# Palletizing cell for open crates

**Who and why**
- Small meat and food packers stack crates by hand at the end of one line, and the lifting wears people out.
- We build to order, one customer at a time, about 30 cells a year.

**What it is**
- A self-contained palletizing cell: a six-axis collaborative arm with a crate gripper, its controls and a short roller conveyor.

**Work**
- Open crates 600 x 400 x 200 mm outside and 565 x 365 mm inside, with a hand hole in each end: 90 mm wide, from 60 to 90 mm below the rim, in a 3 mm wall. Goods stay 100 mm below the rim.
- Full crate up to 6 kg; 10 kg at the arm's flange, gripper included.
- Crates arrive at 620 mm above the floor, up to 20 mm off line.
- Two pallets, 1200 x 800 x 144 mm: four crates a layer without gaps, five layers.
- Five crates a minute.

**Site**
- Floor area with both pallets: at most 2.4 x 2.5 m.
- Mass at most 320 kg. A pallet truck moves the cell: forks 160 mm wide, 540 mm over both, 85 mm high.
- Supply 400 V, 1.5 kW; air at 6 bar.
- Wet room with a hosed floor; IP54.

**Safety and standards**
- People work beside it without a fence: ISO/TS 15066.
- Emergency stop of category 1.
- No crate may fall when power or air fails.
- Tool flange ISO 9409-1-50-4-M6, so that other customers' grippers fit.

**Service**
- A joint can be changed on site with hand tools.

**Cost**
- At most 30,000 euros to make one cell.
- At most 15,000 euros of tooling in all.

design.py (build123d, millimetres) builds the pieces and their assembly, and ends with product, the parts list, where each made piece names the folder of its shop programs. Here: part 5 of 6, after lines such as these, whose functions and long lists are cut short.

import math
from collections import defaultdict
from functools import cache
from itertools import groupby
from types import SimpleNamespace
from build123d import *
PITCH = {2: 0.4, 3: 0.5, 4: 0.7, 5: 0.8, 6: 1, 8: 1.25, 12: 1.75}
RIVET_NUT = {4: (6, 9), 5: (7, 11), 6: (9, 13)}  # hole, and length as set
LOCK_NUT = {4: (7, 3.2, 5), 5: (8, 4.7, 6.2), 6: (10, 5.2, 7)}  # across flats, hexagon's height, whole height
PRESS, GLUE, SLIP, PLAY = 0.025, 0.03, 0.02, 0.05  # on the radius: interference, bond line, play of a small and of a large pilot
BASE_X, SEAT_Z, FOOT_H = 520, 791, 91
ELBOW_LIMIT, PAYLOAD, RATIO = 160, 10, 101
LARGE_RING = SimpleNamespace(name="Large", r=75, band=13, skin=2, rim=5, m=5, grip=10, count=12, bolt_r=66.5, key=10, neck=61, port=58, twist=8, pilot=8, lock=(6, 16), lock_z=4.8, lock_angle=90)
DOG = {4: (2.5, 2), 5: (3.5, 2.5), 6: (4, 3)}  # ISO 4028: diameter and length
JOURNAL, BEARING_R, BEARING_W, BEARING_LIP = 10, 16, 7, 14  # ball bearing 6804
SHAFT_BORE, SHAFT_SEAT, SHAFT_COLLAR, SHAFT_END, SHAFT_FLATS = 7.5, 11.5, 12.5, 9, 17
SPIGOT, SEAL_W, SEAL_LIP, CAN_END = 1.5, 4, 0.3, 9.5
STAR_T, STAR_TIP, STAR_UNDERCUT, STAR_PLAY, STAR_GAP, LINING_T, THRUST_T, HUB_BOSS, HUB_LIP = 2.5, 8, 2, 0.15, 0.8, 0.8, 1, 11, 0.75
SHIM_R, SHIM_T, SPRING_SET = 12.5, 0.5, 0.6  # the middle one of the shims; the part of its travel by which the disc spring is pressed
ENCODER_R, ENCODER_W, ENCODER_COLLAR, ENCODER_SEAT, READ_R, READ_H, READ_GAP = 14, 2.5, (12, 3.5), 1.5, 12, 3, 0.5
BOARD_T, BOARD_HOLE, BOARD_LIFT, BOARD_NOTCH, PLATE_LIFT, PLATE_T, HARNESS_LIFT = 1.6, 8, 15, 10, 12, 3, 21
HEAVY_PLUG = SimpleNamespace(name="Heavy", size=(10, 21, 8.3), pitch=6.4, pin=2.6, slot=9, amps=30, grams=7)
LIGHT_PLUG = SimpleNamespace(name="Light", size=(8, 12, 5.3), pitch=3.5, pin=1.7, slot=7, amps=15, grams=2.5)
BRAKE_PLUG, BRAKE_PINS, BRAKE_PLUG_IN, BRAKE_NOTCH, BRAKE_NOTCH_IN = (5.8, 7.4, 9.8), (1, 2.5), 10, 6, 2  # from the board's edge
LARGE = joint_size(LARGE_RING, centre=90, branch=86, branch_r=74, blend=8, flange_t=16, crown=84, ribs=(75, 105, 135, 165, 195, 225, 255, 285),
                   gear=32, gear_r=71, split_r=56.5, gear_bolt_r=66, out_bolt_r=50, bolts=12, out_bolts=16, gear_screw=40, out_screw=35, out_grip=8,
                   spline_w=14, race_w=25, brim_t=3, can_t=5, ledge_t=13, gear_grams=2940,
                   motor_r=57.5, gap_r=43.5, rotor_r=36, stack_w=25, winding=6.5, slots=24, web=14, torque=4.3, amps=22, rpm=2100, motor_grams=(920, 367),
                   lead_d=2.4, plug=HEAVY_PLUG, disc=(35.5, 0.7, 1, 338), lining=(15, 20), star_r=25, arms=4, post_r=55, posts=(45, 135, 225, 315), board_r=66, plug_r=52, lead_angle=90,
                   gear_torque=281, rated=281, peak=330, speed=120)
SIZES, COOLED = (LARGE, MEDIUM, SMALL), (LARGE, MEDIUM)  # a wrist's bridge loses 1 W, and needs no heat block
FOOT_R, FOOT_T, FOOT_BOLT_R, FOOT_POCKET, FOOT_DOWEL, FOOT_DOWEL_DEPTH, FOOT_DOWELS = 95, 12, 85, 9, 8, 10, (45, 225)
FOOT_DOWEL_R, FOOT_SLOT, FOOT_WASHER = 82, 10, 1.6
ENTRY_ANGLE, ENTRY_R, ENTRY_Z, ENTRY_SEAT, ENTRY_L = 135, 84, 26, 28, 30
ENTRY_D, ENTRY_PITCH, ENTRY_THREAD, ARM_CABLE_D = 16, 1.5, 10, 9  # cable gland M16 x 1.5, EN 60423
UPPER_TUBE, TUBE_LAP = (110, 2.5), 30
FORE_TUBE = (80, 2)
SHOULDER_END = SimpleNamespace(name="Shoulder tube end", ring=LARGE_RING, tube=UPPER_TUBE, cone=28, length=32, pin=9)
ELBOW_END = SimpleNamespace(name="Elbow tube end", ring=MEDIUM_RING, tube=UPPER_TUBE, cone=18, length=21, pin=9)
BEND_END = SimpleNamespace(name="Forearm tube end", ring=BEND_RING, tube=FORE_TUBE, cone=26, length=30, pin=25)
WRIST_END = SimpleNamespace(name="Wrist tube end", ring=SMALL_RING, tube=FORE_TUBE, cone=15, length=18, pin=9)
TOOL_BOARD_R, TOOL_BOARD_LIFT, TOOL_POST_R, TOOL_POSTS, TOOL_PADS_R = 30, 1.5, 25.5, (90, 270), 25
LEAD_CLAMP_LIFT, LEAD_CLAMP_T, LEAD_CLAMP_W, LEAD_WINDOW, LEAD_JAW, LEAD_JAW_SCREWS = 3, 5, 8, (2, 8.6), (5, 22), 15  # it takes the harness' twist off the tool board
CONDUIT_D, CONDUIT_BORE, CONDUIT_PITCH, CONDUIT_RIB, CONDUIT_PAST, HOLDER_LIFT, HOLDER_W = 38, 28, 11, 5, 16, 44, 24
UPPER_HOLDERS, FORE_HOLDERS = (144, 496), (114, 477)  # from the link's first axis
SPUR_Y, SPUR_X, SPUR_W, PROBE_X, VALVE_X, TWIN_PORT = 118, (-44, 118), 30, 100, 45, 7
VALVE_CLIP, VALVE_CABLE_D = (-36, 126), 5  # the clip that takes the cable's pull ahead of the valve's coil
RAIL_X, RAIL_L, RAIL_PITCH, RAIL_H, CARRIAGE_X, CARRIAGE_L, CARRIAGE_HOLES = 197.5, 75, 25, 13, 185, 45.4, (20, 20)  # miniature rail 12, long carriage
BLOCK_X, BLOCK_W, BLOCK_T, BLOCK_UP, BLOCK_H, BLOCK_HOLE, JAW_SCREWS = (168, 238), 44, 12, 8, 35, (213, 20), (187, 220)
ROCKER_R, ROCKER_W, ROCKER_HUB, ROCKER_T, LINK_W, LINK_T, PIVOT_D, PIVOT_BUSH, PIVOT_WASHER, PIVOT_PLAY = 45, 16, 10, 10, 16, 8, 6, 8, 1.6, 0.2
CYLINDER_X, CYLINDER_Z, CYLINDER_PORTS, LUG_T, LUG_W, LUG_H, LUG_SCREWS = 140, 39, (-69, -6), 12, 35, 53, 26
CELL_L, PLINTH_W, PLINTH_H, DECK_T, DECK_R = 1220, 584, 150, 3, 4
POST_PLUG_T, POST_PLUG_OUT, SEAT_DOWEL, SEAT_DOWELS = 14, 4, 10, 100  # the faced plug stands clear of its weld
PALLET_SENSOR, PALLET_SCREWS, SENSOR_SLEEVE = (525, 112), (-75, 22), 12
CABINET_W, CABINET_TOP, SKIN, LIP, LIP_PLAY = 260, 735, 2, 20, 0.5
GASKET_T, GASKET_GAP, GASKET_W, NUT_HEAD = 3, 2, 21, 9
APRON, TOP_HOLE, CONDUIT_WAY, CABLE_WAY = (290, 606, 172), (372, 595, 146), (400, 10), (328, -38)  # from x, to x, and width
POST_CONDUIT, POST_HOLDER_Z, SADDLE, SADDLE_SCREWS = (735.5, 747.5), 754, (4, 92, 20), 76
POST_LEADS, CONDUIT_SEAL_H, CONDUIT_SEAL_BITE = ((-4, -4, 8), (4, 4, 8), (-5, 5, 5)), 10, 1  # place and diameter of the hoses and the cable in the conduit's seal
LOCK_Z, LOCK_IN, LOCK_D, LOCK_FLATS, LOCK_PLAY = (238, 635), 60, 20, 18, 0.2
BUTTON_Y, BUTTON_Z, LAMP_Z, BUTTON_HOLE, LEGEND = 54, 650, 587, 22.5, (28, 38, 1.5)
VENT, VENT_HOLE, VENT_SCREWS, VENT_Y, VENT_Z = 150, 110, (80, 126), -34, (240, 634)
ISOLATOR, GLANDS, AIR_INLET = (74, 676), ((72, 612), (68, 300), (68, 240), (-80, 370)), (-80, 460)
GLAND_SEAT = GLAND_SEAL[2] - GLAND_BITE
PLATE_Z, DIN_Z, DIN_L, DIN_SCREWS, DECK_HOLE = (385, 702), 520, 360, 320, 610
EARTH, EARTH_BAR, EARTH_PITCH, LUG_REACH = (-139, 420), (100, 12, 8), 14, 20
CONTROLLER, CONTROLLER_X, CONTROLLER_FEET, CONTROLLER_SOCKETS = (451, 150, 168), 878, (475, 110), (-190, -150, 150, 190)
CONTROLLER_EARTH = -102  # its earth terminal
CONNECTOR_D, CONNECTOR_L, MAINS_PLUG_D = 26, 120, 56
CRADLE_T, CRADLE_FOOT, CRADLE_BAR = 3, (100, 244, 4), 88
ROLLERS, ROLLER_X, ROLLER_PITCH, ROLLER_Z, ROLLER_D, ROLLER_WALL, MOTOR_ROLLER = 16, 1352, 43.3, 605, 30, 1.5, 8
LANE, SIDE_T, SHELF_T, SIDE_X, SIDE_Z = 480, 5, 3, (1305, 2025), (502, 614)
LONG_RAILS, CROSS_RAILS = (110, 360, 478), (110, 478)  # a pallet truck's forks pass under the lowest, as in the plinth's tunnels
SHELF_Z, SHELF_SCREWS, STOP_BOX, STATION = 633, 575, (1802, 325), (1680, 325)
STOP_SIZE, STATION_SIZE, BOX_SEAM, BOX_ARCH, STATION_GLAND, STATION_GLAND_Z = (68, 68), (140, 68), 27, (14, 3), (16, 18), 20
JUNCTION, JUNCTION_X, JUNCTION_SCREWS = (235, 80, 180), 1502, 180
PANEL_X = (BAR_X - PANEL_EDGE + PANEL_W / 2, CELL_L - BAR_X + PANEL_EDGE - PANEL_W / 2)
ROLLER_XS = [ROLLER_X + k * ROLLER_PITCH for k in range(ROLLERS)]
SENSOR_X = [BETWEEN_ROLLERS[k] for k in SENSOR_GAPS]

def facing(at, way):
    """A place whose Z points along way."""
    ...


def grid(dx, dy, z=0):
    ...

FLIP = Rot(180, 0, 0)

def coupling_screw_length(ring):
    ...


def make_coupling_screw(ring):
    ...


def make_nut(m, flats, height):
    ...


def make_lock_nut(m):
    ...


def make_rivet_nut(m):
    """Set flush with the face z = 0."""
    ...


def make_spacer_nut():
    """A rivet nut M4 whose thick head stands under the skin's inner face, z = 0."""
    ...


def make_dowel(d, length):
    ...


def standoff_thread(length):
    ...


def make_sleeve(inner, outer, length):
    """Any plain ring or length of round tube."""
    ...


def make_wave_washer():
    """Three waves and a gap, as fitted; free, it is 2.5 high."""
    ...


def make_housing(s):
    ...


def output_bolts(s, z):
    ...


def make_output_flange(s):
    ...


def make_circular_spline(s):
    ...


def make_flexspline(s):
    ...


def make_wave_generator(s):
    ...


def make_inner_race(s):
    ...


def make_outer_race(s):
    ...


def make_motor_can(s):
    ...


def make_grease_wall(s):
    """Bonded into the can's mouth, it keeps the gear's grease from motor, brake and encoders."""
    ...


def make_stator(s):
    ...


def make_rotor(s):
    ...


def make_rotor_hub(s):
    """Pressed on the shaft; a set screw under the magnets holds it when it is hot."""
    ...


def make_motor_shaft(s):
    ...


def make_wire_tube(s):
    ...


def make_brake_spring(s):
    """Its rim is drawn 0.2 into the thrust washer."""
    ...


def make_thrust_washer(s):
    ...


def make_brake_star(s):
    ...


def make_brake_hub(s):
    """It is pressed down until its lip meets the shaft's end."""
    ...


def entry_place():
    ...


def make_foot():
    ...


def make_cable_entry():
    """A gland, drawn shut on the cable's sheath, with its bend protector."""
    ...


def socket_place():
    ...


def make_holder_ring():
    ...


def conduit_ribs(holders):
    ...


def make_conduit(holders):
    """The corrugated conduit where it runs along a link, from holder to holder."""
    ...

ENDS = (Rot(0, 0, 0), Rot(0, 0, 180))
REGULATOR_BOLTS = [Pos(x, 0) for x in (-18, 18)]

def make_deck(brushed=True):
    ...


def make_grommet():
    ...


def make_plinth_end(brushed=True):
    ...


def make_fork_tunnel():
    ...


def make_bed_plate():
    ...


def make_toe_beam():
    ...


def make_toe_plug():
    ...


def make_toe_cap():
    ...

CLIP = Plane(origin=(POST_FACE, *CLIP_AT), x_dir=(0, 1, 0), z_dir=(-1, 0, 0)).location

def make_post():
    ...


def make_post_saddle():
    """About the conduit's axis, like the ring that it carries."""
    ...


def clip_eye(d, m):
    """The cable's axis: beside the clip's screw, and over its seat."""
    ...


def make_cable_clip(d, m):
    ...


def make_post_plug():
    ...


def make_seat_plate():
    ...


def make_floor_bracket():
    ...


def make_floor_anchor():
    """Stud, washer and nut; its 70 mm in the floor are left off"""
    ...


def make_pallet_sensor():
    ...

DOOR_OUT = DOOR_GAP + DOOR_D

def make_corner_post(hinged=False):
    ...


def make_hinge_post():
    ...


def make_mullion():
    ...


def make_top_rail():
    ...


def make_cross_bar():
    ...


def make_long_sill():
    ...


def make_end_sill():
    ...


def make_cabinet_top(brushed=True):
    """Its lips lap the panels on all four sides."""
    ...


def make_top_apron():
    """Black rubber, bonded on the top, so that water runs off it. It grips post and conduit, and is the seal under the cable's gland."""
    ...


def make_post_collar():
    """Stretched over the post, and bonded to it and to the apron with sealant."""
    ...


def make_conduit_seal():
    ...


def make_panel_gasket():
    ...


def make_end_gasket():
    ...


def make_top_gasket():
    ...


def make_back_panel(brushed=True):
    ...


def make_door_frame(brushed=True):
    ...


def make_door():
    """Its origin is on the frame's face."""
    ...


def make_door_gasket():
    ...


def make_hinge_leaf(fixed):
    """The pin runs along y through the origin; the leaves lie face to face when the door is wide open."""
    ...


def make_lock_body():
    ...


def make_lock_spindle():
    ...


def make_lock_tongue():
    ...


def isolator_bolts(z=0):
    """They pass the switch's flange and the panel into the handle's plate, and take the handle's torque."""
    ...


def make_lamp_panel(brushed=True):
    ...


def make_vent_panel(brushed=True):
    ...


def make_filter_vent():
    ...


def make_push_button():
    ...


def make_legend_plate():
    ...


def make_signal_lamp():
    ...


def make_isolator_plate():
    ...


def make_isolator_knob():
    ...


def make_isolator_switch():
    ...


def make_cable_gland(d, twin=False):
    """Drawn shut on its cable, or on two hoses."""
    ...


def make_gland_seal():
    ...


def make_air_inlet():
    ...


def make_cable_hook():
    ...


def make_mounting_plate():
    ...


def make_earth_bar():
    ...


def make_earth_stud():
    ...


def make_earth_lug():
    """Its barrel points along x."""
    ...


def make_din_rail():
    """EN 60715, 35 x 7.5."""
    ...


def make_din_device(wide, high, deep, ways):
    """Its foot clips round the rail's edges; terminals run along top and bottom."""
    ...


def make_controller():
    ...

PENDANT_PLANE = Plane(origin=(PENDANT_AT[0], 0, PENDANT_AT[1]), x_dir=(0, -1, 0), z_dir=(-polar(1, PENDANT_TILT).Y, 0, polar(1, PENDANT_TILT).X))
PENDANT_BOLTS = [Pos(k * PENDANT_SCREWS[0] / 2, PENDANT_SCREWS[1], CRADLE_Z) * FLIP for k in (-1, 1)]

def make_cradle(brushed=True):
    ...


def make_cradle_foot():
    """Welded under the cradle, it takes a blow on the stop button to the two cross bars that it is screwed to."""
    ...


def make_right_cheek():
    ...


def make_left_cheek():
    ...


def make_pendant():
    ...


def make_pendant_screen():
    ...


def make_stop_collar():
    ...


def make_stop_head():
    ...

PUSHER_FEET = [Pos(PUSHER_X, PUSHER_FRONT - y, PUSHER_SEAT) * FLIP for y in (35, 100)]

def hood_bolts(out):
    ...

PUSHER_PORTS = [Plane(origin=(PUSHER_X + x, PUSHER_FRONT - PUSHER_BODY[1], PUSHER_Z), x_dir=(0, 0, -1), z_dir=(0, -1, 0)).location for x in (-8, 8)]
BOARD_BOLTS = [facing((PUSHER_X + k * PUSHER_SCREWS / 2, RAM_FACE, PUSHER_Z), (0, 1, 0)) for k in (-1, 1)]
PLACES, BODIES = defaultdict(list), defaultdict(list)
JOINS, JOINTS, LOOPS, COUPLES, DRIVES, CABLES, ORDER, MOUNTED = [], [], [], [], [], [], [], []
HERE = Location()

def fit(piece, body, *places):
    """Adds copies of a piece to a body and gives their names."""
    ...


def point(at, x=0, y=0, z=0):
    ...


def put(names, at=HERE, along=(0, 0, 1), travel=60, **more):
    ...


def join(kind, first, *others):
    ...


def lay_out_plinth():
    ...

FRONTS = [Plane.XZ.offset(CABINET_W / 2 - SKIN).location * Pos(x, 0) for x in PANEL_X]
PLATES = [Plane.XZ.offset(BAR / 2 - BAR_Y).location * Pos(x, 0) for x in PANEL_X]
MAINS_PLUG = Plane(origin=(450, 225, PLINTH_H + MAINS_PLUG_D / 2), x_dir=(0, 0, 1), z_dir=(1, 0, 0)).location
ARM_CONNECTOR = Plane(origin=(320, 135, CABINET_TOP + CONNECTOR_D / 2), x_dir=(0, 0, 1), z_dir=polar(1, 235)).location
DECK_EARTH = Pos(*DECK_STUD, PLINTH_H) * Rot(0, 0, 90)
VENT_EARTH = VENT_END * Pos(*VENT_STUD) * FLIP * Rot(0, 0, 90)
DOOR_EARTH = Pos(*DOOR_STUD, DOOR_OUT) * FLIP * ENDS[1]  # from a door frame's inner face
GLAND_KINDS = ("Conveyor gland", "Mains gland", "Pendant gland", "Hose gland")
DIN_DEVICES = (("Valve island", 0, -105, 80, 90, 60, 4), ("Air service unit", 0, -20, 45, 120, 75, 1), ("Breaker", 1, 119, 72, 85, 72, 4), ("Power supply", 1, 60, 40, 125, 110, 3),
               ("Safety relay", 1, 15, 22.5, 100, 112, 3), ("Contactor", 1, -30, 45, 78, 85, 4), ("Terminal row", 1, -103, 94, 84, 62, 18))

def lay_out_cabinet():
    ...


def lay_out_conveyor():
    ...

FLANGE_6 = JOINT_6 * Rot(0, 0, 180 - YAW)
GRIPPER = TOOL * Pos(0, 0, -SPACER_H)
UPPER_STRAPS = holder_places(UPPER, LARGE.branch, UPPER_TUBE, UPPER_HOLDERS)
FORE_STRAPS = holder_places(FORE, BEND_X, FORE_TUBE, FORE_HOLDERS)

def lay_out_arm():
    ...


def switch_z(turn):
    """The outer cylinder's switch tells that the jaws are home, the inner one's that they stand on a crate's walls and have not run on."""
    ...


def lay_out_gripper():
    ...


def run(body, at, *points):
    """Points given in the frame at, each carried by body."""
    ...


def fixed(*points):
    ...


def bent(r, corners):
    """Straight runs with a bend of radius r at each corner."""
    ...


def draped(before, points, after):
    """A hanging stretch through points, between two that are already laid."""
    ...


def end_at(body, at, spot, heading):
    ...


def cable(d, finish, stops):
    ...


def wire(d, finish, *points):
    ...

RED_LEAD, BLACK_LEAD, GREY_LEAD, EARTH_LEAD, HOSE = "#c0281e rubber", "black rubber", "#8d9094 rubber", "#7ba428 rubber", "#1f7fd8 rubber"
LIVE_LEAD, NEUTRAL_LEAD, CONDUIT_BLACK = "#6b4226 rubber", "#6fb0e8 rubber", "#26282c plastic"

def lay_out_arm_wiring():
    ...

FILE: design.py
def device(name, x=0, side=1):
    """A terminal on the top or the bottom of a device on the rails."""
    _, plate, along, _, high, *_ = next(d for d in DIN_DEVICES if d[0] == name)
    return PANEL_X[plate] + along + x, 78, DIN_Z + side * high / 2


def link(d, finish, start, z, end):
    """From one terminal to another by way of the height z."""
    wire(d, finish, start, (*start[:2], z), (*end[:2], z), end)


def controller_socket(k):
    return CONTROLLER_X + CONTROLLER_SOCKETS[k], 0, PLINTH_H + CONTROLLER[2] + 14


def gland(k, x):
    return CELL_L + x, *GLANDS[k]

def lay_out_cabinet_wiring():
    wire(10, GREY_LEAD, (CELL_L - SKIN - 55, *ISOLATOR), (device("Breaker")[0], *ISOLATOR), device("Breaker"))
    x, y, z = controller_socket(3)
    for finish, pole, height, end in ((LIVE_LEAD, -27, 436, device("Power supply", 13, -1)), (NEUTRAL_LEAD, 26, 424, device("Power supply", 0, -1)),
                                      (LIVE_LEAD, -9, 410, (x - 4, y, z)), (NEUTRAL_LEAD, 29, 398, (x + 4, y, z))):  # L1, L2 and the neutral pole
        link(4, finish, device("Breaker", pole, -1), height, end)
    link(4.5, GREY_LEAD, device("Air service unit", 14), 632, device("Terminal row", -9))  # the pressure switch
    link(6, GREY_LEAD, device("Power supply"), 640, device("Terminal row", 30))
    link(5, GREY_LEAD, device("Terminal row", 20), 615, device("Safety relay", 5))
    link(5, GREY_LEAD, device("Safety relay", -5), 595, device("Contactor"))
    link(5, GREY_LEAD, device("Contactor", 0, -1), 455, device("Terminal row", 32, -1))
    link(7, GREY_LEAD, device("Safety relay", 0, -1), 385, controller_socket(2))
    link(8, GREY_LEAD, device("Terminal row", 8, -1), 350, (CONTROLLER_X - 60, -81, PLINTH_H + 135))
    for k, (y, z) in enumerate((side * BUTTON_Y, z) for z in (BUTTON_Z, LAMP_Z) for side in (-1, 1)):
        end = device("Terminal row", 6 * k - 35)
        wire(4.5, GREY_LEAD, (40, y, z), (70, y, z), (160, 88, 662 + 6 * k), (end[0], 88, 662 + 6 * k), end)
    end = device("Terminal row", 10)
    wire(6, GREY_LEAD, device("Valve island", -20), (*device("Valve island", -20)[:2], 648), (end[0], 84, 648), end)
    for side in (-1, 1):
        x, z, end = *PALLET_SENSOR, device("Terminal row", 4 * side - 14, -1)
        wire(4.5, BLACK_LEAD, (x, side * (PLINTH_W / 2 - SENSOR_SLEEVE), z), (x, side * 150, z), (DECK_HOLE, side * 90, z), (DECK_HOLE, side * 2.6, z), (DECK_HOLE, side * 2.6, 445), (*end[:2], 445), end)

    # Mains: from the isolator through its gland, three turns round the hooks, and down to the plug.
    coil = [(1025, 633), (1088, 575), (1090, 410), (1030, 322), (829, 250), (568, 214), (346, 250), (205, 325), (152, 440), (155, 575), (218, 633), (391, 600), (629, 568), (845, 600)]
    turns_round = [(x + (x - 620) * k / 60, 141 + 12 * k, z - (628 - z) * k / 16) for k in range(3) for x, z in coil[::-1]]
    inside = bent(40, fixed((CELL_L - 50, 80, ISOLATOR[1] - 24), (CELL_L - 50, 80, 520), (CELL_L - 54, GLANDS[1][0], 420), gland(1, -54), gland(1, 29)))
    plug = end_at("cell", MAINS_PLUG, (0, 0, 0), (0, 0, 1))
    cable(12, BLACK_LEAD, draped(inside, fixed((1290, 120, 295), (1235, 185, 295), (1080, 185, 350), (940, 175, 500), *turns_round[1:-7], (330, 195, 205)), plug))
    inside = bent(24, fixed(controller_socket(1), (*controller_socket(1)[:2], 365), (CELL_L - 85, GLANDS[2][0], 365), gland(2, -85), gland(2, 29)))
    hanging = fixed((1275, 105, 232), (1235, 160, 225), (1120, 195, 330), (1100, 190, 520), (1030, 165, 642), (845, 165, 615), (629, 165, 582), (400, 170, 612), (300, 180, 540), (330, 182, 420),
                    (430, 184, 400), (470, 186, 520), (380, 188, 615), (250, 188, 560), (120, 175, 500), (-10, 135, 515), (-68, 55, 565), (-52, 4, 665))
    cable(7, BLACK_LEAD, draped(inside, hanging, end_at("cell", PENDANT_PLANE.location, (0, -8, -15), (0, 1, 0))))

    # The arm's cable, by way of its connector on the cabinet's top.
    gripped = bent(30, run("cell", Pos(BASE_X, 0, SEAT_Z) * entry_place(), (0, 0, -ENTRY_THREAD), (0, 0, ENTRY_L)))
    cable(ARM_CABLE_D, BLACK_LEAD, draped(gripped, fixed((405, 122, 801), (364, 167, 762)), end_at("cell", ARM_CONNECTOR, (0, 0, 0), (0, 0, 1))))
    aside, lift = clip_eye(ARM_CABLE_D, 5)
    clip, (x, y), arch = point(CLIP, aside, 0, lift)[:2], CABLE_WAY, CABINET_TOP + 66
    cable(ARM_CABLE_D, BLACK_LEAD, bent(30, run("cell", ARM_CONNECTOR, (0, 0, CONNECTOR_L), (0, 0, CONNECTOR_L + 35))
                                        + fixed((x - 70, y, arch), (x, y, arch), (x, y, 700), (*clip, 650), (*clip, 545), (430, -87, 490), (430, -87, 430),
                                                (controller_socket(0)[0], -87, 430), (*controller_socket(0)[:2], 400), controller_socket(0))))

    # Air: inlet, service unit, valve island.
    unit = device("Air service unit", 0, -1)
    wire(8, HOSE, (CELL_L + GLAND_SEAT - 22, *AIR_INLET), (1100, AIR_INLET[0], AIR_INLET[1]), (700, -92, 460), (unit[0], -92, 400), (*unit[:2], 400), unit)
    link(8, HOSE, device("Air service unit"), 615, device("Valve island", 25))


def earth_way(plate, k, side):
    """One of the ways in the top or the bottom of an earth bar."""
    return point(PLATES[plate], EARTH[0] + k * EARTH_PITCH, EARTH[1] + side * EARTH_BAR[1] / 2, SKIN + EARTH_BAR[2] / 2)


def lay_out_earth_leads():
    barrel = (LUG_REACH, 0, 3.5)
    x, y, z = earth_way(1, 2, 1)
    wire(4, EARTH_LEAD, (CELL_L - SKIN - 55, 92, 668), (1120, 92, 668), (1120, y, 445), (x, y, 445), (x, y, z))  # the mains cable's core
    start, end = device("Terminal row", -34, -1), earth_way(1, 0, 1)
    wire(4, EARTH_LEAD, start, (*start[:2], 462), (*end[:2], 445), end)
    link(4, EARTH_LEAD, earth_way(1, 1, 1), 440, device("Power supply", -13, -1))
    link(4, EARTH_LEAD, earth_way(1, 0, -1), 372, (CONTROLLER_X + CONTROLLER_EARTH, 0, PLINTH_H + CONTROLLER[2] + 10))
    link(4, EARTH_LEAD, earth_way(1, -2, -1), 398, earth_way(0, 2, -1))
    start, end = earth_way(0, -1, -1), point(DECK_EARTH, *barrel)
    wire(4, EARTH_LEAD, start, (*start[:2], end[2]), end)
    start, end = earth_way(1, 2, -1), point(VENT_EARTH, *barrel)
    wire(4, EARTH_LEAD, start, (*start[:2], 398), (1110, start[1], 398), (1150, end[1], 460), (*end[:2], 460), end)
    loops = (((130, 85, 320), (115, 25, 225), (90, -60, 230), (85, -112, 315)), ((750, 95, 372), (675, 92, 355), (628, 50, 285), (628, -20, 230), (640, -80, 270), (695, -112, 325)))
    for plate, (door, loop) in enumerate(zip(("left door", "right door"), loops)):  # with slack for the door's half turn
        cable(4, EARTH_LEAD, draped(end_at("cell", HERE, earth_way(plate, plate - 2, -1), (0, 0, -1)), fixed(*loop), end_at(door, FRONTS[plate] * DOOR_EARTH, barrel, (-1, 0, 0))))


def lay_out_conveyor_wiring():
    box_x, box_y, start = JUNCTION_X + JUNCTION[0] / 2, -LANE / 2 - 30, device("Terminal row", -3)
    inside = bent(30, fixed(start, (*start[:2], GLANDS[0][1]), (start[0] + 70, 40, GLANDS[0][1]), (1070, 40, GLANDS[0][1]), gland(0, -85), gland(0, 60), (CELL_L + 60, GLANDS[0][0], 480)))
    coil = [(1378 + 72 * math.cos(a), -262 - 3 * a, 180 + 78 * math.sin(a)) for a in (math.radians(180 + 60 * k) for k in range(13))]
    cable(9, GREY_LEAD, draped(inside, fixed((1280, -60, 330), (1295, -245, 260), *coil, (1345, -300, 110), (1425, -300, 120), (1455, -290, 225)),
                               end_at("cell", HERE, (1450, box_y - 10, LONG_RAILS[1] - JUNCTION[2] / 2), (0, 0, 1))))
    x = ROLLER_XS[MOTOR_ROLLER]
    wire(5, BLACK_LEAD, (x, -235, ROLLER_Z - 10), (x, -235, 530), (x, -185, 530), (x, -185, 400), (x, box_y, 400), (box_x, box_y, 400))
    far = [[(x, 255, 657), (x, 255, 412 + 7 * k)] for k, x in enumerate(SENSOR_X[:2])]
    x, y, z = STATION[0] - STATION_SIZE[0] / 2 - STATION_GLAND[1], STATION[1], SHELF_Z + STATION_GLAND_Z
    far.append([(x, y, z), (x - 22, y, z), (x - 22, y, 560), (x - 22, 275, 426)])
    x, y, z = STOP_BOX[0], STOP_BOX[1] + STOP_SIZE[1] / 2, SHELF_Z + BOX_SEAM / 2
    far.append([(x, y, z), (x, y + 26, z), (x, y + 26, 560), (x, 275, 433)])
    for k, lead in enumerate(far):
        x, _, z = lead[-1]
        wire(4.5, BLACK_LEAD, *lead, (x, 120, z), (1650, -170, z), (1650, box_y - 15, z), (box_x, box_y - 15, z))
    hanging = fixed((1680, -292, 440), (1743, -270, 410), (1817, -265, 352), (1904, -265, 350), (1992, -262, 400), (2025, -200, 440), (2028, 215, 440), (1990, 275, 465), (SENSOR_X[2], 256, 560))
    cable(6, GREY_LEAD, draped(end_at("cell", HERE, (box_x, box_y - 28, 442), (1, 0, 0)), hanging, end_at("cell", HERE, (SENSOR_X[2], 255, 657), (0, 0, 1))))
    for k, port_at in zip((-1, 1), PUSHER_PORTS):  # the pusher's hoses
        start, (y, z), x = device("Valve island", 10 * k - 10, -1), (GLANDS[3][0] + 3.1 * k, GLANDS[3][1]), port_at.position.X
        inside = bent(20, fixed(start, (*start[:2], z), (start[0], y - 6, z), (700, y - 6, z), (1100, y, z), (CELL_L + 29, y, z)))
        hanging = fixed((1280, y - 70, 400), (1285, y - 150, 480), (1290, y - 125, 560), (1292, y - 70, 500), (1325, y - 70, 425), (1450, y - 80, 405), (x - 30, y - 90, 405), (x, -255, 412), (x, -350, 470))
        cable(6, HOSE, draped(inside, hanging, bent(20, run("cell", port_at, (80, 0, 11), (19, 0, 11)))))


def free_conduit(stops):
    """Where the conduit hangs free, its ribs are a strand wound round it, and are left off where it passes from one link to the next"""
    cable(CONDUIT_D - 6, CONDUIT_BLACK, stops)
    r = (CONDUIT_D - CONDUIT_RIB) / 2
    for body, stretch in groupby(stops, key=lambda stop: stop[0]):
        _, spots, headings = zip(*stretch)
        if len(spots) > 1:
            path = Wire([Edge.make_spline([a, b], [u, v]) for a, b, u, v in zip(spots, spots[1:], headings, headings[1:])])
            quarters, out, turns = round(4 * path.length / CONDUIT_PITCH), headings[0].cross(Vector(1, 0, 0)), []
            for k in range(2, quarters - 1):
                along = path % (k / quarters)
                out = along.cross(out).normalized()
                turns.append((body, path @ (k / quarters) + out * r, (along.cross(out) * (2 * math.pi * r) + along * CONDUIT_PITCH).normalized()))
            cable(CONDUIT_RIB, CONDUIT_BLACK, turns)


def lay_out_dress():
    """The conduit, and in it the gripper's supply hose, the hose that takes its exhaust back to the cabinet, and its valve cable."""
    def ends(body, straps, tube, holders, x=0, y=0):
        at = straps[0] * Pos(tube[0] / 2 + HOLDER_LIFT + x, y)
        return [end_at(body, at, (0, 0, z), (0, 0, 1)) for z in (-CONDUIT_PAST, conduit_ribs(holders) * CONDUIT_PITCH - CONDUIT_PAST)]

    def loop(x=0, y=0):
        spots = [(x + a, y + b, c) for a, b, c in ((*CONDUIT_WAY, POST_CONDUIT[1] + CONDUIT_PAST), (380, 5, 855), (310, -65, 905), (365, -242, 935), (470, -222, 1035))]
        return end_at("cell", HERE, spots[0], (0, 0, 1)), fixed(spots[1]) + run("shoulder link", HERE, *spots[2:4]) + run("upper arm", HERE, spots[4])

    upper, fore = ends("upper arm", UPPER_STRAPS, UPPER_TUBE, UPPER_HOLDERS), ends("forearm", FORE_STRAPS, FORE_TUBE, FORE_HOLDERS)
    free_conduit(draped(*loop(), upper[0]))
    free_conduit(draped(upper[1], run("upper arm", HERE, (905, -90, 1470), (945, -25, 1530), (995, 30, 1550)) + run("forearm", HERE, (1045, 45, 1495)), fore[0]))

    hand = lambda *points: run("hand", GRIPPER, *points)
    aside, lift = clip_eye(VALVE_CABLE_D, 4)
    gripped = bent(16, hand(*[(x, VALVE_CLIP[1] + aside, lift) for x in (VALVE_CLIP[0] - 30, VALVE_X - 62)]))
    service_loop = hand((-96, 74, 290), (-70, 66, 200), (-80, 88, 80), (-92, 84, -10), (-120, 84, -56), (-150, 96, -30), (-120, 108, 10))  # 630 from conduit to clip, which are never more than 465 apart
    leads = ((8, HOSE, 0, -4.5, hand((-110, 165, 260), (-45, 195, 140)), bent(26, hand((0, 190, 75), (0, 180, 36), (0, 13, 36)))),
             (8, HOSE, 0, 4.5, hand((-105, 172, 270), (-88, 165, 120), (-85, 155, 20), (-70, 115, -8), (-40, 78, 12)), bent(26, hand((0, 72, 12), (35, 72, 12), (35, SPUR_Y - 11, 12)))),
             (VALVE_CABLE_D, GREY_LEAD, -7.5, 0, service_loop, gripped))
    for k, (d, finish, x, y, hanging, last) in enumerate(leads):
        upper, fore = ends("upper arm", UPPER_STRAPS, UPPER_TUBE, UPPER_HOLDERS, x, y), ends("forearm", FORE_STRAPS, FORE_TUBE, FORE_HOLDERS, x, y)
        foot, rising = loop(*POST_LEADS[k][:2])
        island, terminal, top = (device("Valve island", 20 * k - 20)[0], 41, DIN_Z), device("Terminal row", -26, -1), foot[0][1]
        start = (island, (island[0], top.Y - 10, DIN_Z)) if finish == HOSE else (terminal, (*terminal[:2], 458), (700, 88, 458), (top.X, 88, 458))
        inside = bent(3.2 * d, fixed(*start, (top.X, top.Y, DIN_Z + 30), (top.X, top.Y, top.Z)))
        over = run("upper arm", HERE, (935, -75, 1462 + 12 * k)) + run("forearm", HERE, (1020, 5, 1470 + 12 * k))
        cable(d, finish, draped(draped(draped(inside, rising, upper[0] + upper[1]), over, fore[0] + fore[1]), hanging, last))

    port_z = CYLINDER_Z + 20
    cable(6, HOSE, bent(19, hand((0, 13, 23), (0, 62, 23), (VALVE_X - 10, 80, 75), (VALVE_X, SPUR_Y, 70), (VALVE_X, SPUR_Y, 35))))
    for side in (-1, 1):
        for x, valve_port in zip(CYLINDER_PORTS, (VALVE_X - 20, VALVE_X + 20)):
            out = [(side * (CYLINDER_X + x - reach / 2), reach * math.cos(math.radians(30)), port_z) for reach in (50, 19)]
            cable(6, "#2a4fb0 rubber", bent(19, hand((valve_port + side * TWIN_PORT / 2, SPUR_Y, 35), (valve_port + side * TWIN_PORT / 2, SPUR_Y, port_z + (side < 0) * 8), *out)))
        back, front = (side * (CYLINDER_X + x) for x in CYLINDER_PORTS)  # the check valve's pilot is teed into the front hose
        cable(4, "#2a4fb0 rubber", bent(12.5, hand((back - 6 * side, 10.4, port_z + 11), (back - 18 * side, 31.2, port_z + 11), (front - 18 * side, 27, port_z + 3))))
    socket = FLANGE_6 * socket_place()
    cable(4, GREY_LEAD, bent(14, hand((PROBE_X, SPUR_Y, 16), (PROBE_X, SPUR_Y, 90), (0, 85, 110)) + run("hand", socket, (0, 0, 50), (0, 0, 11))))
    for side, turn in zip((1, -1), ENDS):  # the switches' leads share the probe's plug
        z = CYLINDER_Z - 11.5
        lead = hand((side * (CYLINDER_X + switch_z(turn) - 10), 0, z), (side * 50, 0, z), (side * 45, 45, 70), (side * 4, 80, 112))
        cable(2.5, GREY_LEAD, bent(8, lead + run("hand", socket, (2 * side, 0, 45), (2 * side, 0, 11))))


def lay_out_cables():
    ORDER.append(put(fit("Mains plug", "cell", MAINS_PLUG) + fit("Arm connector", "cell", ARM_CONNECTOR)))
    join("rests", ["Mains plug-1"], ["Deck-1"])
    join("rests", ["Arm connector-1"], ["Cabinet top-1"])
    lay_out_arm_wiring()
    lay_out_cabinet_wiring()
    lay_out_earth_leads()
    lay_out_conveyor_wiring()
    lay_out_dress()


# ======== What each piece is
STEEL, ALUMINIUM, CASTING, ACETAL = "stainless steel 304", "aluminium 6061-T6", "aluminium A356", "acetal (POM)"
BRUSHED, BRIGHT, GREY, BLUE, BLACK, WHITE = "brushed stainless steel", "aluminium", "#76787a paint", "#a3c2d8 plastic", "black plastic", "#e6e6e0 plastic"
PIECES = {}


def made(material, finish, *names, **more):
    for name in names:
        PIECES[name] = {"folder": name.lower().replace(" ", "_"), "material": material, "finish": finish, **more}


def bought(what, *parts):
    """parts: name, material, finish, grams, and its threads."""
    for name, material, finish, grams, *threads in parts:
        PIECES[name] = {"bought": what, "material": material, "finish": finish, "grams": round(grams, 1), **({"threads": threads} if threads else {})}


def thread(d, at, depth, male=False, pitch=None):
    """From the place at, down its z."""
    return {"male": male, "d": d, "pitch": pitch or PITCH[d], "from": point(at), "to": point(at, z=-depth)}

def list_pieces():
    for s in SIZES:
        n = s.name
        made(CASTING, GREY, f"{n} housing")
        made("resin", BLUE, f"{n} cap")
        made("foam", "black foam", f"{n} cap gasket")
        made("rubber NBR", "black rubber", f"{n} cover band")
        made("PTFE", "#c9d3da plastic", f"{n} slide ring")
        made(ALUMINIUM, BRIGHT, f"{n} output flange", f"{n} motor can", f"{n} grease wall", f"{n} rotor hub", f"{n} wire tube")
        made("aluminium 5052-H32", BRIGHT, f"{n} cooling plate")
        made("steel C45", "blackened steel", f"{n} motor shaft", f"{n} brake hub")
        made("wear steel 450 HB", "blackened steel", f"{n} brake star")
        made("spring steel", "blackened steel", f"{n} thrust washer")
        made("FR4", "green", f"{n} board")
        volumes = [make(s).volume for make in (make_wave_generator, make_flexspline, make_circular_spline, make_outer_race, make_inner_race)]
        cam, hat, spline, outer, inner = (s.gear_grams * volume / sum(volumes) for volume in volumes)
        bought(f"strain wave reducer, high-torque hat type {s.gear} with crossed roller output bearing, {RATIO} to 1, average to {s.gear_torque} N m",
               (f"{n} wave generator", "alloy steel", "bright steel", cam), (f"{n} flexspline", "alloy steel", "blackened steel", hat), (f"{n} circular spline", "ductile iron", "grey steel", spline),
               (f"{n} output bearing outer ring", "bearing steel", "bright steel", outer),
               (f"{n} output bearing inner ring", "bearing steel", "bright steel", inner, *[thread(s.m, at * FLIP, s.out_grip + 2) for at in output_bolts(s, s.race)]))
        bought(f"frameless torque motor {2 * s.motor_r:g} x {s.stack_w}, bore {2 * s.rotor_r:g}, {s.torque} N m, 48 V {s.amps} A, wound for {s.rpm} rpm",
               (f"{n} stator", "laminated silicon steel, copper", "copper", s.motor_grams[0]), (f"{n} rotor", "steel ring with neodymium magnets", "nickel", s.motor_grams[1]))
        bought(f"slim lip seal {2 * s.ring.neck:g} x {2 * s.gear_r} x {SEAL_W}, to order", (f"{n} output seal", "rubber NBR", "black rubber", s.r / 5))
        (across, thick, cone, newtons), (inner, outer) = s.disc, s.lining
        bought(f"disc spring {across} x {2 * (SHAFT_END + STAR_PLAY):g} x {thick}, {thick + cone:g} high, {newtons} N at {SPRING_SET:.0%} of its travel",
               (f"{n} brake spring", "spring steel 51CrV4", "blackened steel", 0.0062 * (across ** 2 - 335) * thick))
        PIECES[f"{n} brake spring"]["flexible"] = True
        bought(f"friction lining {2 * outer:g} x {2 * inner:g} x {LINING_T}, dry, friction 0.35, to 250 C", (f"{n} brake lining", "phenolic friction material", "#5a4632 plastic", 0.005 * (outer ** 2 - inner ** 2)))
        m, length = s.ring.lock
        bought(f"set screw M{m} x {length} with dog point, ISO 4028, 45H", (f"Alignment screw M{m}", "alloy steel", "blackened steel", 0.005 * m * m * length, thread(m, HERE, length - DOG[m][1], True)))
        bought(f"hexagon screw M{s.m} x {coupling_screw_length(s.ring):g} with captive washer, class 8.8",
               (f"Coupling screw M{s.m}", "steel", "zinc steel", 0.03 * s.m ** 3, thread(s.m, HERE, s.ring.grip + s.ring.rim, True)))
    for length in (BOARD_LIFT, PLATE_LIFT):
        bought(f"male-female hexagon standoff M3 x {length} + 6", (f"Standoff {length}", "brass", "nickel", 0.2 * length, thread(3, HERE, 6, True), thread(3, Pos(0, 0, length), standoff_thread(length))))
    PIECES.update({"Bearing inner ring": {"bought": "BEARING 6804"}, "Bearing outer ring": {"bought": "BEARING 6804"},
                   "Roller bearing inner ring": {"bought": "BEARING 6800"}, "Roller bearing outer ring": {"bought": "BEARING 6800"},
                   "Encoder bearing inner ring": {"bought": "BEARING 6802"}, "Encoder bearing outer ring": {"bought": "BEARING 6802"},
                   "Foot dowel": {"bought": "ISO2338 8x20"}, "Tool dowel": {"bought": "ISO2338 6x14"}, "Washer M8": {"bought": "ISO7089 M8"},
                   "Seat dowel": {"bought": "ISO2338 10x24"}, "Tube pin": {"bought": "ISO2338 4x6"}, "Frame dowel": {"bought": "ISO2338 4x14"}, "Washer M6": {"bought": "ISO7089 M6"},
                   **{f"Lock nut M{m}": {"bought": f"ISO10511 M{m}", "finish": "stainless steel"} for m in LOCK_NUT}})
    bought("wave washer 31.6 x 28.4 x 0.3, 2.5 high, 40 N at 1 mm", ("Wave washer", "spring steel", "blackened steel", 0.4))
    PIECES["Wave washer"]["flexible"] = True
    bought("thermal gap pad 6 x 20 x 1.5", ("Gap pad", "silicone rubber", "#8fa6c4 rubber", 0.5))
    for m, (hole, length) in RIVET_NUT.items():
        bought(f"blind rivet nut M{m}, flush head, for a {hole} hole", (f"Rivet nut M{m}", STEEL, "stainless steel", 0.4 * m, thread(m, HERE, length)))
    bought(f"blind rivet nut M4, spacer head {NUT_HEAD} x {GASKET_GAP}, for a {RIVET_NUT[4][0]} hole", ("Spacer nut M4", STEEL, "stainless steel", 2.2, thread(4, HERE, GASKET_GAP + RIVET_NUT[4][1])))
    bought(f"shim ring {2 * SHAFT_END} x {2 * SHIM_R:g} x {SHIM_T}, DIN 988, chosen from 0.2 to 0.8 in steps of 0.05", ("Brake shim", "spring steel", "bright steel", 0.9))
    made(ALUMINIUM, BRIGHT, "Encoder hub", "Heat block")
    bought("magnetic encoder ring 28 x 22, 4096 steps", ("Motor encoder ring", "steel, ferrite rim", BLACK, 4))
    bought("magnetic encoder ring 28 x 22, absolute 19 bit", ("Output encoder ring", "steel, ferrite rim", BLACK, 4))
    bought("set screw M2 x 4 with cone point, ISO 4027", ("Cone screw M2x4", "alloy steel", "blackened steel", 0.1, thread(2, HERE, 3.25, True)))
    bought("shaft seal 25 x 32 x 4, FKM", ("Shaft seal", "rubber FKM", "#5a3a28 rubber", 2))
    bought("magnetic encoder read head, 3.3 V, SPI", ("Read head", "epoxy", BLACK, 0.3))
    bought("pull solenoid 72 ohm, 2 W steady, 48 V for 0.1 s, stroke 4, with return spring of 0.4 N and hardened, square-nosed plunger", ("Brake solenoid", "zinc steel, copper", "zinc steel", 7), ("Brake pin", "hardened steel", "bright steel", 3.2))
    made("steel C45", "blackened steel", "Pin guide")
    bought("sleeved bullet plug 3.5 mm with its board socket, 35 A", ("Board plug", "PA6, gilded brass", "#c0281e plastic", 1.5))
    bought("sleeved bullet socket 3.5 mm with its board pin, 35 A", ("Return plug", "PA6, gilded brass", BLACK, 1.5))
    bought("keyed plug and header, 2 ways, pitch 2, 2 A", ("Bus plug", "PA6, tinned copper", WHITE, 0.3))
    bought(f"keyed, latched plug and header, 2 ways, pitch {BRAKE_PINS[1]}, 3 A", ("Brake plug", "PA6, tinned copper", WHITE, 0.5))
    for kind in (HEAVY_PLUG, LIGHT_PLUG):
        bought(f"keyed motor plug and header, 3 ways, pitch {kind.pitch}, {kind.amps} A", (f"{kind.name} motor plug", "PA6, gilded brass", "#e8c020 plastic", kind.grams))
    made("FR4", "green", "Tool board")
    for name, length in (("Board spacer", TOOL_BOARD_LIFT), ("Clamp spacer", LEAD_CLAMP_LIFT)):
        bought(f"spacer 6 x 3.2 x {length}", (name, "PA6", WHITE, 0.1))
    made(ACETAL, WHITE, "Lead clamp", "Lead jaw")
    bought(f"cable gland M{ENTRY_D} x {ENTRY_PITCH} with strain relief and bend protector, cable 5 to 10 mm, IP68", ("Cable entry", "PA6", BLACK, 8, thread(ENTRY_D, HERE, ENTRY_THREAD, True, ENTRY_PITCH)))
    bought("panel socket M8, 8 pins", ("Tool socket", "brass", "nickel", 5, thread(8, HERE, 7, True, 1)))
    made("rubber NBR", "black rubber", "Forearm cover band")
    made(ALUMINIUM, BRIGHT, "Foot", "Tool flange", "Upper tube", "Forearm tube", *(end.name for end in (SHOULDER_END, ELBOW_END, BEND_END, WRIST_END)))
    made(CASTING, GREY, "Elbow bend")
    for name, tube in (("Upper", UPPER_TUBE), ("Forearm", FORE_TUBE)):
        bought(f"conduit holder with band clamp, tube {tube[0]}", (f"{name} strap", STEEL, "stainless steel", 55, thread(6, facing((tube[0] / 2 + 18, 0, 0), (1, 0, 0)), 12)),
               (f"{name} conduit ring", "PA6", BLACK, 30, thread(6, facing((18 - HOLDER_LIFT, 0, 0), (1, 0, 0)), 10, True)))
        bought(f"corrugated conduit {CONDUIT_D} x {CONDUIT_BORE}", (f"{name} conduit", "PA6", CONDUIT_BLACK, 55))

    made(ALUMINIUM, BRIGHT, "Gripper spacer", "Gripper frame", "Jaw block", "Jaw bridge", "Rocker", "Cylinder lug")
    made(ACETAL, "#303032 plastic", "Jaw plate", "Jaw link", "Side pad")
    bought(f"plain bush {PIVOT_D} x {PIVOT_BUSH} x {ROCKER_T}, sintered bronze", ("Rocker bush", "sintered bronze", "bronze", 1.5))
    for length, grams in ((10, 5.9), (12, 6.4)):
        bought(f"shoulder screw {PIVOT_D} x {length}, M5, ISO 7379, 12.9", (f"Shoulder screw {PIVOT_D}x{length}", "alloy steel 12.9", "blackened steel", grams, thread(5, Pos(0, 0, -2.4), 7.1, True)))
    bought("profile rail and long carriage miniature 12, 75 long, tapped from below, 3.72 kN, 36 N m", ("Jaw rail", "bearing steel", "ground steel", 49, *[thread(4, Pos(k * RAIL_PITCH, 0) * FLIP, 6) for k in (-1, 0, 1)]),
           ("Jaw carriage", "bearing steel", "ground steel", 54, *[thread(3, at, 3.5) for at in grid(*CARRIAGE_HOLES, RAIL_H)]))
    reach = BLOCK_X[1] - BLOCK_UP - CYLINDER_X
    bought("round air cylinder 16 x 25 with floating coupler and reed switch 24 V, 121 N at 6 bar", ("Cylinder switch", "PA6", BLACK, 3),
           ("Jaw cylinder", "stainless steel and aluminium", BRIGHT, 70, thread(16, Pos(0, 0, 17), 17, True, 1.5), *[thread(5, facing((-9, 0, z), (-1, 0, 0)), 4.5) for z in CYLINDER_PORTS]),
           ("Jaw cylinder rod", "stainless steel", "chrome", 60, thread(6, Pos(0, 0, reach + 18), 18, True)))
    bought("push-in elbow M5 with one-way throttle, meter-out, 6 mm tube", ("Air elbow", "brass", "nickel", 8, thread(5, HERE, 4, True)))
    bought("piloted check valve M5 with one-way throttle, 6 mm tube, pilot 4 mm", ("Check valve", "brass", "nickel", 14, thread(5, HERE, 4, True)))
    bought("pneumatic solenoid valve 5/2, bistable, 24 V DC 1 W", ("Air valve", "aluminium", BRIGHT, 120, *[thread(4, Pos(x, 0) * FLIP, 10) for x in (-12, 12)]))
    bought("miniature air regulator, 8 bar", ("Air regulator", "aluminium", BRIGHT, 70, *[thread(4, at * FLIP, 10) for at in REGULATOR_BOLTS], thread(12, Pos(0, 0, 45), 12, pitch=1)),
           ("Regulator knob", "acetal", "#c8321e plastic", 20, thread(12, Pos(0, 0, 45), 10, True, 1)))
    bought("crate probe, diffuse photocell M12, 24 V, range set to 200 mm", ("Crate probe", "brass", "nickel", 35, thread(12, HERE, 40, True, 1)))

    made(STEEL, BRUSHED, "Deck", "Plinth end", "Fork tunnel", "Bed plate", "Toe beam", "Toe plug", "Toe cap", "Post", "Post plug", "Seat plate", "Floor bracket", "Corner post", "Hinge post", "Mullion",
         "Top rail", "Cross bar", "Long sill", "End sill", "Cabinet top", "Back panel", "Door frame", "Door", "Lamp panel", "Vent panel", "Cable hook", "Cradle", "Cradle foot", "Right cheek", "Left cheek")
    made("galvanised steel DX51D", "zinc steel", "Mounting plate")
    made("foam", "black foam", "Door gasket", "Panel gasket", "End gasket", "Top gasket")
    made("rubber EPDM", "black rubber", "Top apron", "Post collar")
    bought(f"sealing insert for a conduit of {CONDUIT_BORE} bore, holes 8, 8 and 5", ("Conduit seal", "rubber EPDM", "black rubber", 6))
    bought("flanged plastic bush 10 x 12 x 5", ("Wire bush", ACETAL, "dark grey plastic", 0.4))
    bought("grommet 14 x 10, for 3 mm sheet", ("Grommet", "rubber EPDM", "black rubber", 1))
    bought(f"lined clip for a {ARM_CABLE_D} mm cable, one M5 screw", ("Cable clip", "steel, rubber EPDM", "zinc steel", 5))
    bought(f"lined clip for a {VALVE_CABLE_D} mm cable, one M4 screw", ("Valve cable clip", "stainless steel, rubber EPDM", "stainless steel", 3))
    bought("hinged conduit clip with foot plate", ("Post saddle", "PA6", BLACK, 18, thread(6, facing((18 - HOLDER_LIFT, 0, 0), (1, 0, 0)), 12)),
           ("Post conduit ring", "PA6", BLACK, 30, thread(6, facing((18 - HOLDER_LIFT, 0, 0), (1, 0, 0)), 10, True)))
    bought(f"corrugated conduit {CONDUIT_D} x {CONDUIT_BORE}, its end", ("Post conduit", "PA6", CONDUIT_BLACK, 7))
    bought("blank legend plate for a 22 mm button", ("Legend plate", "ABS", WHITE, 1.5))
    bought("floor anchor M10 with washer and nut", ("Floor anchor", STEEL, "stainless steel", 30))
    bought("pallet sensor, photocell 24 V on its plate", ("Pallet sensor", STEEL, "stainless steel", 120))
    bought("surface hinge 48 x 50, 180 degrees", ("Hinge frame leaf", "zinc", "black paint", 70), ("Hinge door leaf", "zinc", "black paint", 35))
    bought(f"quarter-turn lock M20, {LOCK_FLATS} across its flats", ("Lock body", "zinc", "chrome", 30, thread(20, HERE, 13.8, True, 1.5)),
           ("Lock spindle", "zinc", "chrome", 12, thread(5, Pos(0, 0, -DOOR_OUT - SKIN - 2.8) * FLIP, 10)))
    bought("lock tongue 42 mm", ("Lock tongue", STEEL, "stainless steel", 20))
    bought("lock nut M20 x 1.5", ("Gland nut", "brass", "nickel", 7, thread(20, Pos(0, 0, 5), 5, pitch=1.5)))
    bought("panel nut M22 x 1.5", ("Panel nut", "PA6", BLACK, 2, thread(22, Pos(0, 0, 6), 6, pitch=1.5)))
    for kind, what in zip(("Arm gland", *GLAND_KINDS), ("cable 7 to 13 mm",) * 4 + ("insert for two hoses",)):
        bought(f"cable gland M20 x 1.5, {what}", (kind, "PA6", "grey plastic", 9, thread(20, HERE, 10, True, 1.5)))
    bought("sealing washer for an M20 gland, 1.5 thick", ("Gland seal", "rubber EPDM", "black rubber", 0.3))
    bought("earth bar, 10 ways", ("Earth bar", "brass", "brass", 70))
    bought("earthing weld stud M5 x 10, flange 10", ("Earth stud", STEEL, "stainless steel", 2, thread(5, Pos(0, 0, 10), 9, True)))
    bought("crimp ring terminal M5, 2.5 mm2", ("Earth lug", "tinned copper", "nickel", 1))
    bought("bulkhead coupling plug for air, M20, 8 mm tube", ("Air inlet", "brass", "nickel", 45, thread(20, HERE, 10, True, 1.5)))
    bought("mains plug IEC 60309, 400 V 16 A, 5 poles", ("Mains plug", "PA6", "#d8d8d4 plastic", 170))
    bought("round connector pair, 48 V 30 A, earth and bus", ("Arm connector", "zinc", "nickel", 160))
    bought("push button 22 mm, 24 V, 1 NO", ("Push button", "PA6", WHITE, 30, thread(22, HERE, 16, True, 1.5)))
    bought("signal lamp 50 mm, LED 24 V, white", ("White lamp", "PC", "#d8d4c4 plastic", 45, thread(22, HERE, 16, True, 1.5)))
    bought("signal lamp 50 mm, LED 24 V, amber", ("Amber lamp", "PC", "#ffb018 plastic", 45, thread(22, HERE, 16, True, 1.5)))
    bought("isolator handle, red on yellow, lockable, IP65, four-hole mounting", ("Isolator plate", "PA6", "#e8c020 plastic", 45, *[thread(4, at * FLIP, 8) for at in isolator_bolts()]),
           ("Isolator knob", "PA6", "#c8281e plastic", 20))
    bought("isolator switch 400 V 16 A, 3 poles and neutral, four-hole mounting", ("Isolator switch", "PA6", "grey plastic", 110))
    bought("filter vent 150 x 150, IP54", ("Filter vent", "ABS", "#d0d2d0 plastic", 190, *[thread(4, at * FLIP, 7.5) for at in grid(*VENT_SCREWS)]))
    bought("DIN rail 35 x 7.5, 360 long", ("DIN rail", "steel", "zinc steel", 125))
    for name, what, finish, grams in (("Valve island", "valve island, 2 valves 5/2, 24 V", BRIGHT, 450), ("Air service unit", "filter regulator with pressure switch, 6 bar", "#3a5f9e plastic", 400),
                                      ("Breaker", "circuit breaker 400 V C10, 3 poles and neutral", WHITE, 460), ("Power supply", "power supply 230 V to 24 V 5 A", BRIGHT, 600),
                                      ("Safety relay", "safety relay 24 V, two channels, with instant and 0.5 s delayed contacts", "#e8c020 plastic", 200), ("Contactor", "contactor 24 V coil, 9 A", "grey plastic", 320),
                                      ("Terminal row", "18 double-deck terminals 2.5 mm2, 36 ways, with earth terminal", "grey plastic", 260)):
        bought(what + ", with DIN rail clip", (name, "brass in PA6" if name == "Terminal row" else "aluminium" if finish == BRIGHT else "PA6", finish, grams))
    bought("robot controller, 230 V to 48 V 25 A and 24 V 2 A, both with electronic fuses, with safety board and braking resistor", ("Controller", "steel sheet", "#9a9c9e paint", 7500))
    bought("teach pendant, 12 inch touch screen, with emergency stop", ("Pendant", "aluminium", "#9da3a3 paint", 1250, *[thread(4, at * Pos(0, 0, -CRADLE_T), 9) for at in PENDANT_BOLTS]),
           ("Pendant screen", "glass", "#dfeaf4 plastic", 200), ("Pendant stop collar", "PA6", "#e8c020 plastic", 8), ("Pendant stop head", "PA6", "#d03a20 plastic", 12))

    made(STEEL, BRUSHED, "Leg", "Long rail", "Box rail", "Cross rail", "Sole", "Near side", "Far side", "End stop", "Rod clamp", "Pusher shelf", "Gusset", "Pusher plate", "Button shelf", "Hood")
    made(STEEL, "stainless steel", "Roller tube", "Axle", "Guide rod")
    made(ACETAL, "#aeb2b2 plastic", "Roller cap", "Drive head")
    made(ACETAL, WHITE, "Long guide", "Short guide", "Pusher board")
    bought("motor roller 30 x 478, 24 V 25 W, 0.3 m/s, two belt grooves", ("Motor roller", STEEL, "stainless steel", 560),
           ("Motor roller axle", "steel, copper", "steel", 600, thread(6, Pos(0, 0, LANE / 2), 12), thread(6, FLIP * Pos(0, 0, LANE / 2), 12)))
    bought("spring pin 3 x 6", ("Roller pin", STEEL, "stainless steel", 0.2))
    bought("round drive belt 3 mm, polyurethane", ("Round belt", "TPU", "#1e4a3c plastic", 1.4))
    bought("guided air cylinder 16 x 25, 121 N at 6 bar", ("Pusher cylinder", "aluminium", BRIGHT, 750, *[thread(4, at, 9) for at in hood_bolts(0) + PUSHER_FEET], *[thread(5, at, 5) for at in PUSHER_PORTS]),
           ("Pusher ram", "steel", "chrome", 330, *[thread(6, at, 13) for at in BOARD_BOLTS]))
    bought("emergency stop station 68 x 68, 2 NC", ("Stop box", "ABS", "#2c2c30 plastic", 71, *[thread(4, Pos(x, 0) * FLIP, 12) for x in (-18, 18)]),
           ("Stop box lid", "ABS", "#e8c020 plastic", 40), ("Stop collar", "PA6", "#e8c020 plastic", 14), ("Stop head", "PA6", "#d03a20 plastic", 14))
    bought("control station, 2 push buttons, 24 V", ("Button station", "ABS", "#2c2c30 plastic", 130, *[thread(4, Pos(x, 0) * FLIP, 12) for x in (-50, 50)]), ("Button station lid", "ABS", "#d4d4d0 plastic", 110))
    bought("junction box 235 x 180 x 80, IP65, with terminals and membrane entries", ("Junction box", "ABS", "#b9bdbf plastic", 700, *[thread(5, Pos(k * JUNCTION_SCREWS / 2, 0) * FLIP, 12) for k in (-1, 1)]),
           ("Junction box lid", "ABS", "#b9bdbf plastic", 180))
    bought("crate sensor, photocell 24 V on its bracket", ("Crate sensor", STEEL, "#55585a paint", 70))


def copies(piece, shape):
    return [at * shape for at in PLACES[piece]]


# The work: a crate 200 high goes from the end stop to the first layer of a pallet on the doorless side. Base, shoulder, elbow and wrist 2.
PICK, OVER_CONVEYOR = (-0.8, -3.5, -1.6, 0), (-0.8, 6.5, 7.4, 0)
OVER_PALLET, NEAR_PALLET, PLACE = (70.8, 20.1, -14.8, 10), (70.8, -17.4, -18.4, 0), (70.8, -29.9, -10.5, 0)


def pose(base, shoulder, elbow, tilt):
    """Wrist 1 keeps the crate level, and wrist 3 keeps it square to the cell; wrist 2 leans it in the swing."""
    return {"base": base, "shoulder": shoulder, "elbow": elbow, "wrist 1": round(shoulder + elbow, 1), "wrist 2": tilt, "wrist 3": -base}


if __name__ == "__main__":
    list_pieces()
    lay_out_plinth()
    lay_out_cabinet()
    lay_out_arm()
    lay_out_gripper()
    lay_out_conveyor()
    lay_out_cables()
    assembly = Compound(children=[
        *copies("Fork tunnel", make_fork_tunnel()),  # Fork tunnel
        *copies("Bed plate", make_bed_plate()),  # Bed plate
        *copies("Post", make_post()),  # Post
        *copies("Deck", make_deck()),  # Deck
        *copies("Plinth end", make_plinth_end()),  # Plinth end
        *copies("Toe beam", make_toe_beam()),  # Toe beam
        *copies("Toe plug", make_toe_plug()),  # Toe plug
        *copies("Hinge post", make_hinge_post()),  # Hinge post
        *copies("Corner post", make_corner_post()),  # Corner post
        *copies("Mullion", make_mullion()),  # Mullion
        *copies("Top rail", make_top_rail()),  # Top rail
        *copies("Cross bar", make_cross_bar()),  # Cross bar
        *copies("Long sill", make_long_sill()),  # Long sill
        *copies("End sill", make_end_sill()),  # End sill
        *copies("Post plug", make_post_plug()),  # Post plug
        *copies("Cable clip", make_cable_clip(ARM_CABLE_D, 5)),  # Cable clip
        *copies("Rivet nut M4", make_rivet_nut(4)),  # Rivet nut M4
        *copies("Spacer nut M4", make_spacer_nut()),  # Spacer nut M4
        *copies("Rivet nut M5", make_rivet_nut(5)),  # Rivet nut M5
        *copies("Earth stud", make_earth_stud()),  # Earth stud
        *copies("Earth lug", make_earth_lug()),  # Earth lug
        *copies("Lock nut M5", make_lock_nut(5)),  # Lock nut M5
        *copies("Grommet", make_grommet()),  # Grommet
        *copies("Toe cap", make_toe_cap()),  # Toe cap
        *copies("Rivet nut M6", make_rivet_nut(6)),  # Rivet nut M6
        *copies("Floor bracket", make_floor_bracket()),  # Floor bracket
        *copies("Floor anchor", make_floor_anchor()),  # Floor anchor
        *copies("Pallet sensor", make_pallet_sensor()),  # Pallet sensor
        *copies("Mounting plate", make_mounting_plate()),  # Mounting plate
        *copies("DIN rail", make_din_rail()),  # DIN rail
        *copies("Lock nut M4", make_lock_nut(4)),  # Lock nut M4
        *copies("Valve island", make_din_device(*DIN_DEVICES[0][3:])),  # Valve island
        *copies("Air service unit", make_din_device(*DIN_DEVICES[1][3:])),  # Air service unit
        *copies("Earth bar", make_earth_bar()),  # Earth bar
        *copies("Terminal row", make_din_device(*DIN_DEVICES[6][3:])),  # Terminal row
        *copies("Contactor", make_din_device(*DIN_DEVICES[5][3:])),  # Contactor
        *copies("Safety relay", make_din_device(*DIN_DEVICES[4][3:])),  # Safety relay
        *copies("Power supply", make_din_device(*DIN_DEVICES[3][3:])),  # Power supply
        *copies("Breaker", make_din_device(*DIN_DEVICES[2][3:])),  # Breaker
        *copies("Controller", make_controller()),  # Controller
        *copies("Lamp panel", make_lamp_panel()),  # Lamp panel
        *copies("End gasket", make_end_gasket()),  # End gasket
        *copies("Legend plate", make_legend_plate()),  # Legend plate
        *copies("Push button", make_push_button()),  # Push button
        *copies("White lamp", make_signal_lamp()),  # White lamp
        *copies("Amber lamp", make_signal_lamp()),  # Amber lamp
        *copies("Panel nut", make_nut(22, 27, 6)),  # Panel nut
        *copies("Vent panel", make_vent_panel()),  # Vent panel
        *copies("Filter vent", make_filter_vent()),  # Filter vent
        *copies("Isolator plate", make_isolator_plate()),  # Isolator plate
        *copies("Isolator knob", make_isolator_knob()),  # Isolator knob
        *copies("Isolator switch", make_isolator_switch()),  # Isolator switch
        *copies("Conveyor gland", make_cable_gland(9)),  # Conveyor gland
        *copies("Mains gland", make_cable_gland(12)),  # Mains gland
        *copies("Pendant gland", make_cable_gland(7)),  # Pendant gland
        *copies("Hose gland", make_cable_gland(6, twin=True)),  # Hose gland
        *copies("Gland seal", make_gland_seal()),  # Gland seal
        *copies("Air inlet", make_air_inlet()),  # Air inlet
        *copies("Gland nut", make_nut(20, 24, 5)),  # Gland nut
        *copies("Back panel", make_back_panel()),  # Back panel
        *copies("Panel gasket", make_panel_gasket()),  # Panel gasket
        *copies("Cable hook", make_cable_hook()),  # Cable hook
        *copies("Door", make_door()),  # Door
        *copies("Door gasket", make_door_gasket()),  # Door gasket
        *copies("Lock body", make_lock_body()),  # Lock body
        *copies("Lock spindle", make_lock_spindle()),  # Lock spindle
        *copies("Hinge frame leaf", make_hinge_leaf(fixed=True)),  # Hinge frame leaf
        *copies("Hinge door leaf", make_hinge_leaf(fixed=False)),  # Hinge door leaf
        *copies("Door frame", make_door_frame()),  # Door frame
        *copies("Lock tongue", make_lock_tongue()),  # Lock tongue
        *copies("Cabinet top", make_cabinet_top()),  # Cabinet top
        *copies("Top apron", make_top_apron()),  # Top apron
        *copies("Top gasket", make_top_gasket()),  # Top gasket
        *copies("Post collar", make_post_collar()),  # Post collar
        *copies("Arm gland", make_cable_gland(ARM_CABLE_D)),  # Arm gland
        *copies("Conduit seal", make_conduit_seal()),  # Conduit seal
        *copies("Post saddle", make_post_saddle()),  # Post saddle
        *copies("Post conduit ring", make_holder_ring()),  # Post conduit ring
        *copies("Post conduit", make_conduit(POST_CONDUIT)),  # Post conduit
        *copies("Cradle foot", make_cradle_foot()),  # Cradle foot
        *copies("Cradle", make_cradle()),  # Cradle
        *copies("Pendant", make_pendant()),  # Pendant
        *copies("Pendant screen", make_pendant_screen()),  # Pendant screen
        *copies("Pendant stop collar", make_stop_collar()),  # Pendant stop collar
        *copies("Pendant stop head", make_stop_head()),  # Pendant stop head
        *copies("Right cheek", make_right_cheek()),  # Right cheek
        *copies("Left cheek", make_left_cheek()),  # Left cheek
        *copies("Seat plate", make_seat_plate()),  # Seat plate
        *copies("Seat dowel", make_dowel(SEAT_DOWEL, 24)),  # Seat dowel
        *copies("Foot dowel", make_dowel(FOOT_DOWEL, 20)),  # Foot dowel
        *copies("Foot", make_foot()),  # Foot
        *copies("Cable entry", make_cable_entry()),  # Cable entry
        *copies("Washer M8", make_sleeve(4.2, 8, FOOT_WASHER)),  # Washer M8
        *copies("Coupling screw M5", make_coupling_screw(LARGE_RING)),  # Coupling screw M5
        *copies("Large motor can", make_motor_can(LARGE)),  # Large motor can
        *copies("Large stator", make_stator(LARGE)),  # Large stator
        *copies("Bearing outer ring", make_sleeve(12.15, BEARING_R, BEARING_W)),  # Bearing outer ring
        *copies("Bearing inner ring", make_sleeve(JOURNAL, 11.9, BEARING_W)),  # Bearing inner ring
        *copies("Large motor shaft", make_motor_shaft(LARGE)),  # Large motor shaft
        *copies("Large rotor hub", make_rotor_hub(LARGE)),  # Large rotor hub
        *copies("Large rotor", make_rotor(LARGE)),  # Large rotor
        *copies("Wave washer", make_wave_washer()),  # Wave washer
        *copies("Brake shim", make_sleeve(SHAFT_END + PLAY, SHIM_R, SHIM_T)),  # Brake shim
        *copies("Large brake star", make_brake_star(LARGE)),  # Large brake star
        *copies("Large brake lining", make_sleeve(*LARGE.lining, LINING_T)),  # Large brake lining
        *copies("Large brake spring", make_brake_spring(LARGE)),  # Large brake spring
        *copies("Large thrust washer", make_thrust_washer(LARGE)),  # Large thrust washer
        *copies("Large grease wall", make_grease_wall(LARGE)),  # Large grease wall
        *copies("Large brake hub", make_brake_hub(LARGE)),  # Large brake hub
        *copies("Motor encoder ring", make_sleeve(HUB_BOSS, ENCODER_R, ENCODER_W)),  # Motor encoder ring
        *copies("Large output flange", make_output_flange(LARGE)),  # Large output flange
        *copies("Large wire tube", make_wire_tube(LARGE)),  # Large wire tube
        *copies("Large wave generator", make_wave_generator(LARGE)),  # Large wave generator
        *copies("Large flexspline", make_flexspline(LARGE)),  # Large flexspline
        *copies("Large circular spline", make_circular_spline(LARGE)),  # Large circular spline
        *copies("Large output bearing outer ring", make_outer_race(LARGE)),  # Large output bearing outer ring
        *copies("Large output bearing inner ring", make_inner_race(LARGE)),  # Large output bearing inner ring
        *copies("Large housing", make_housing(LARGE)),  # Large housing
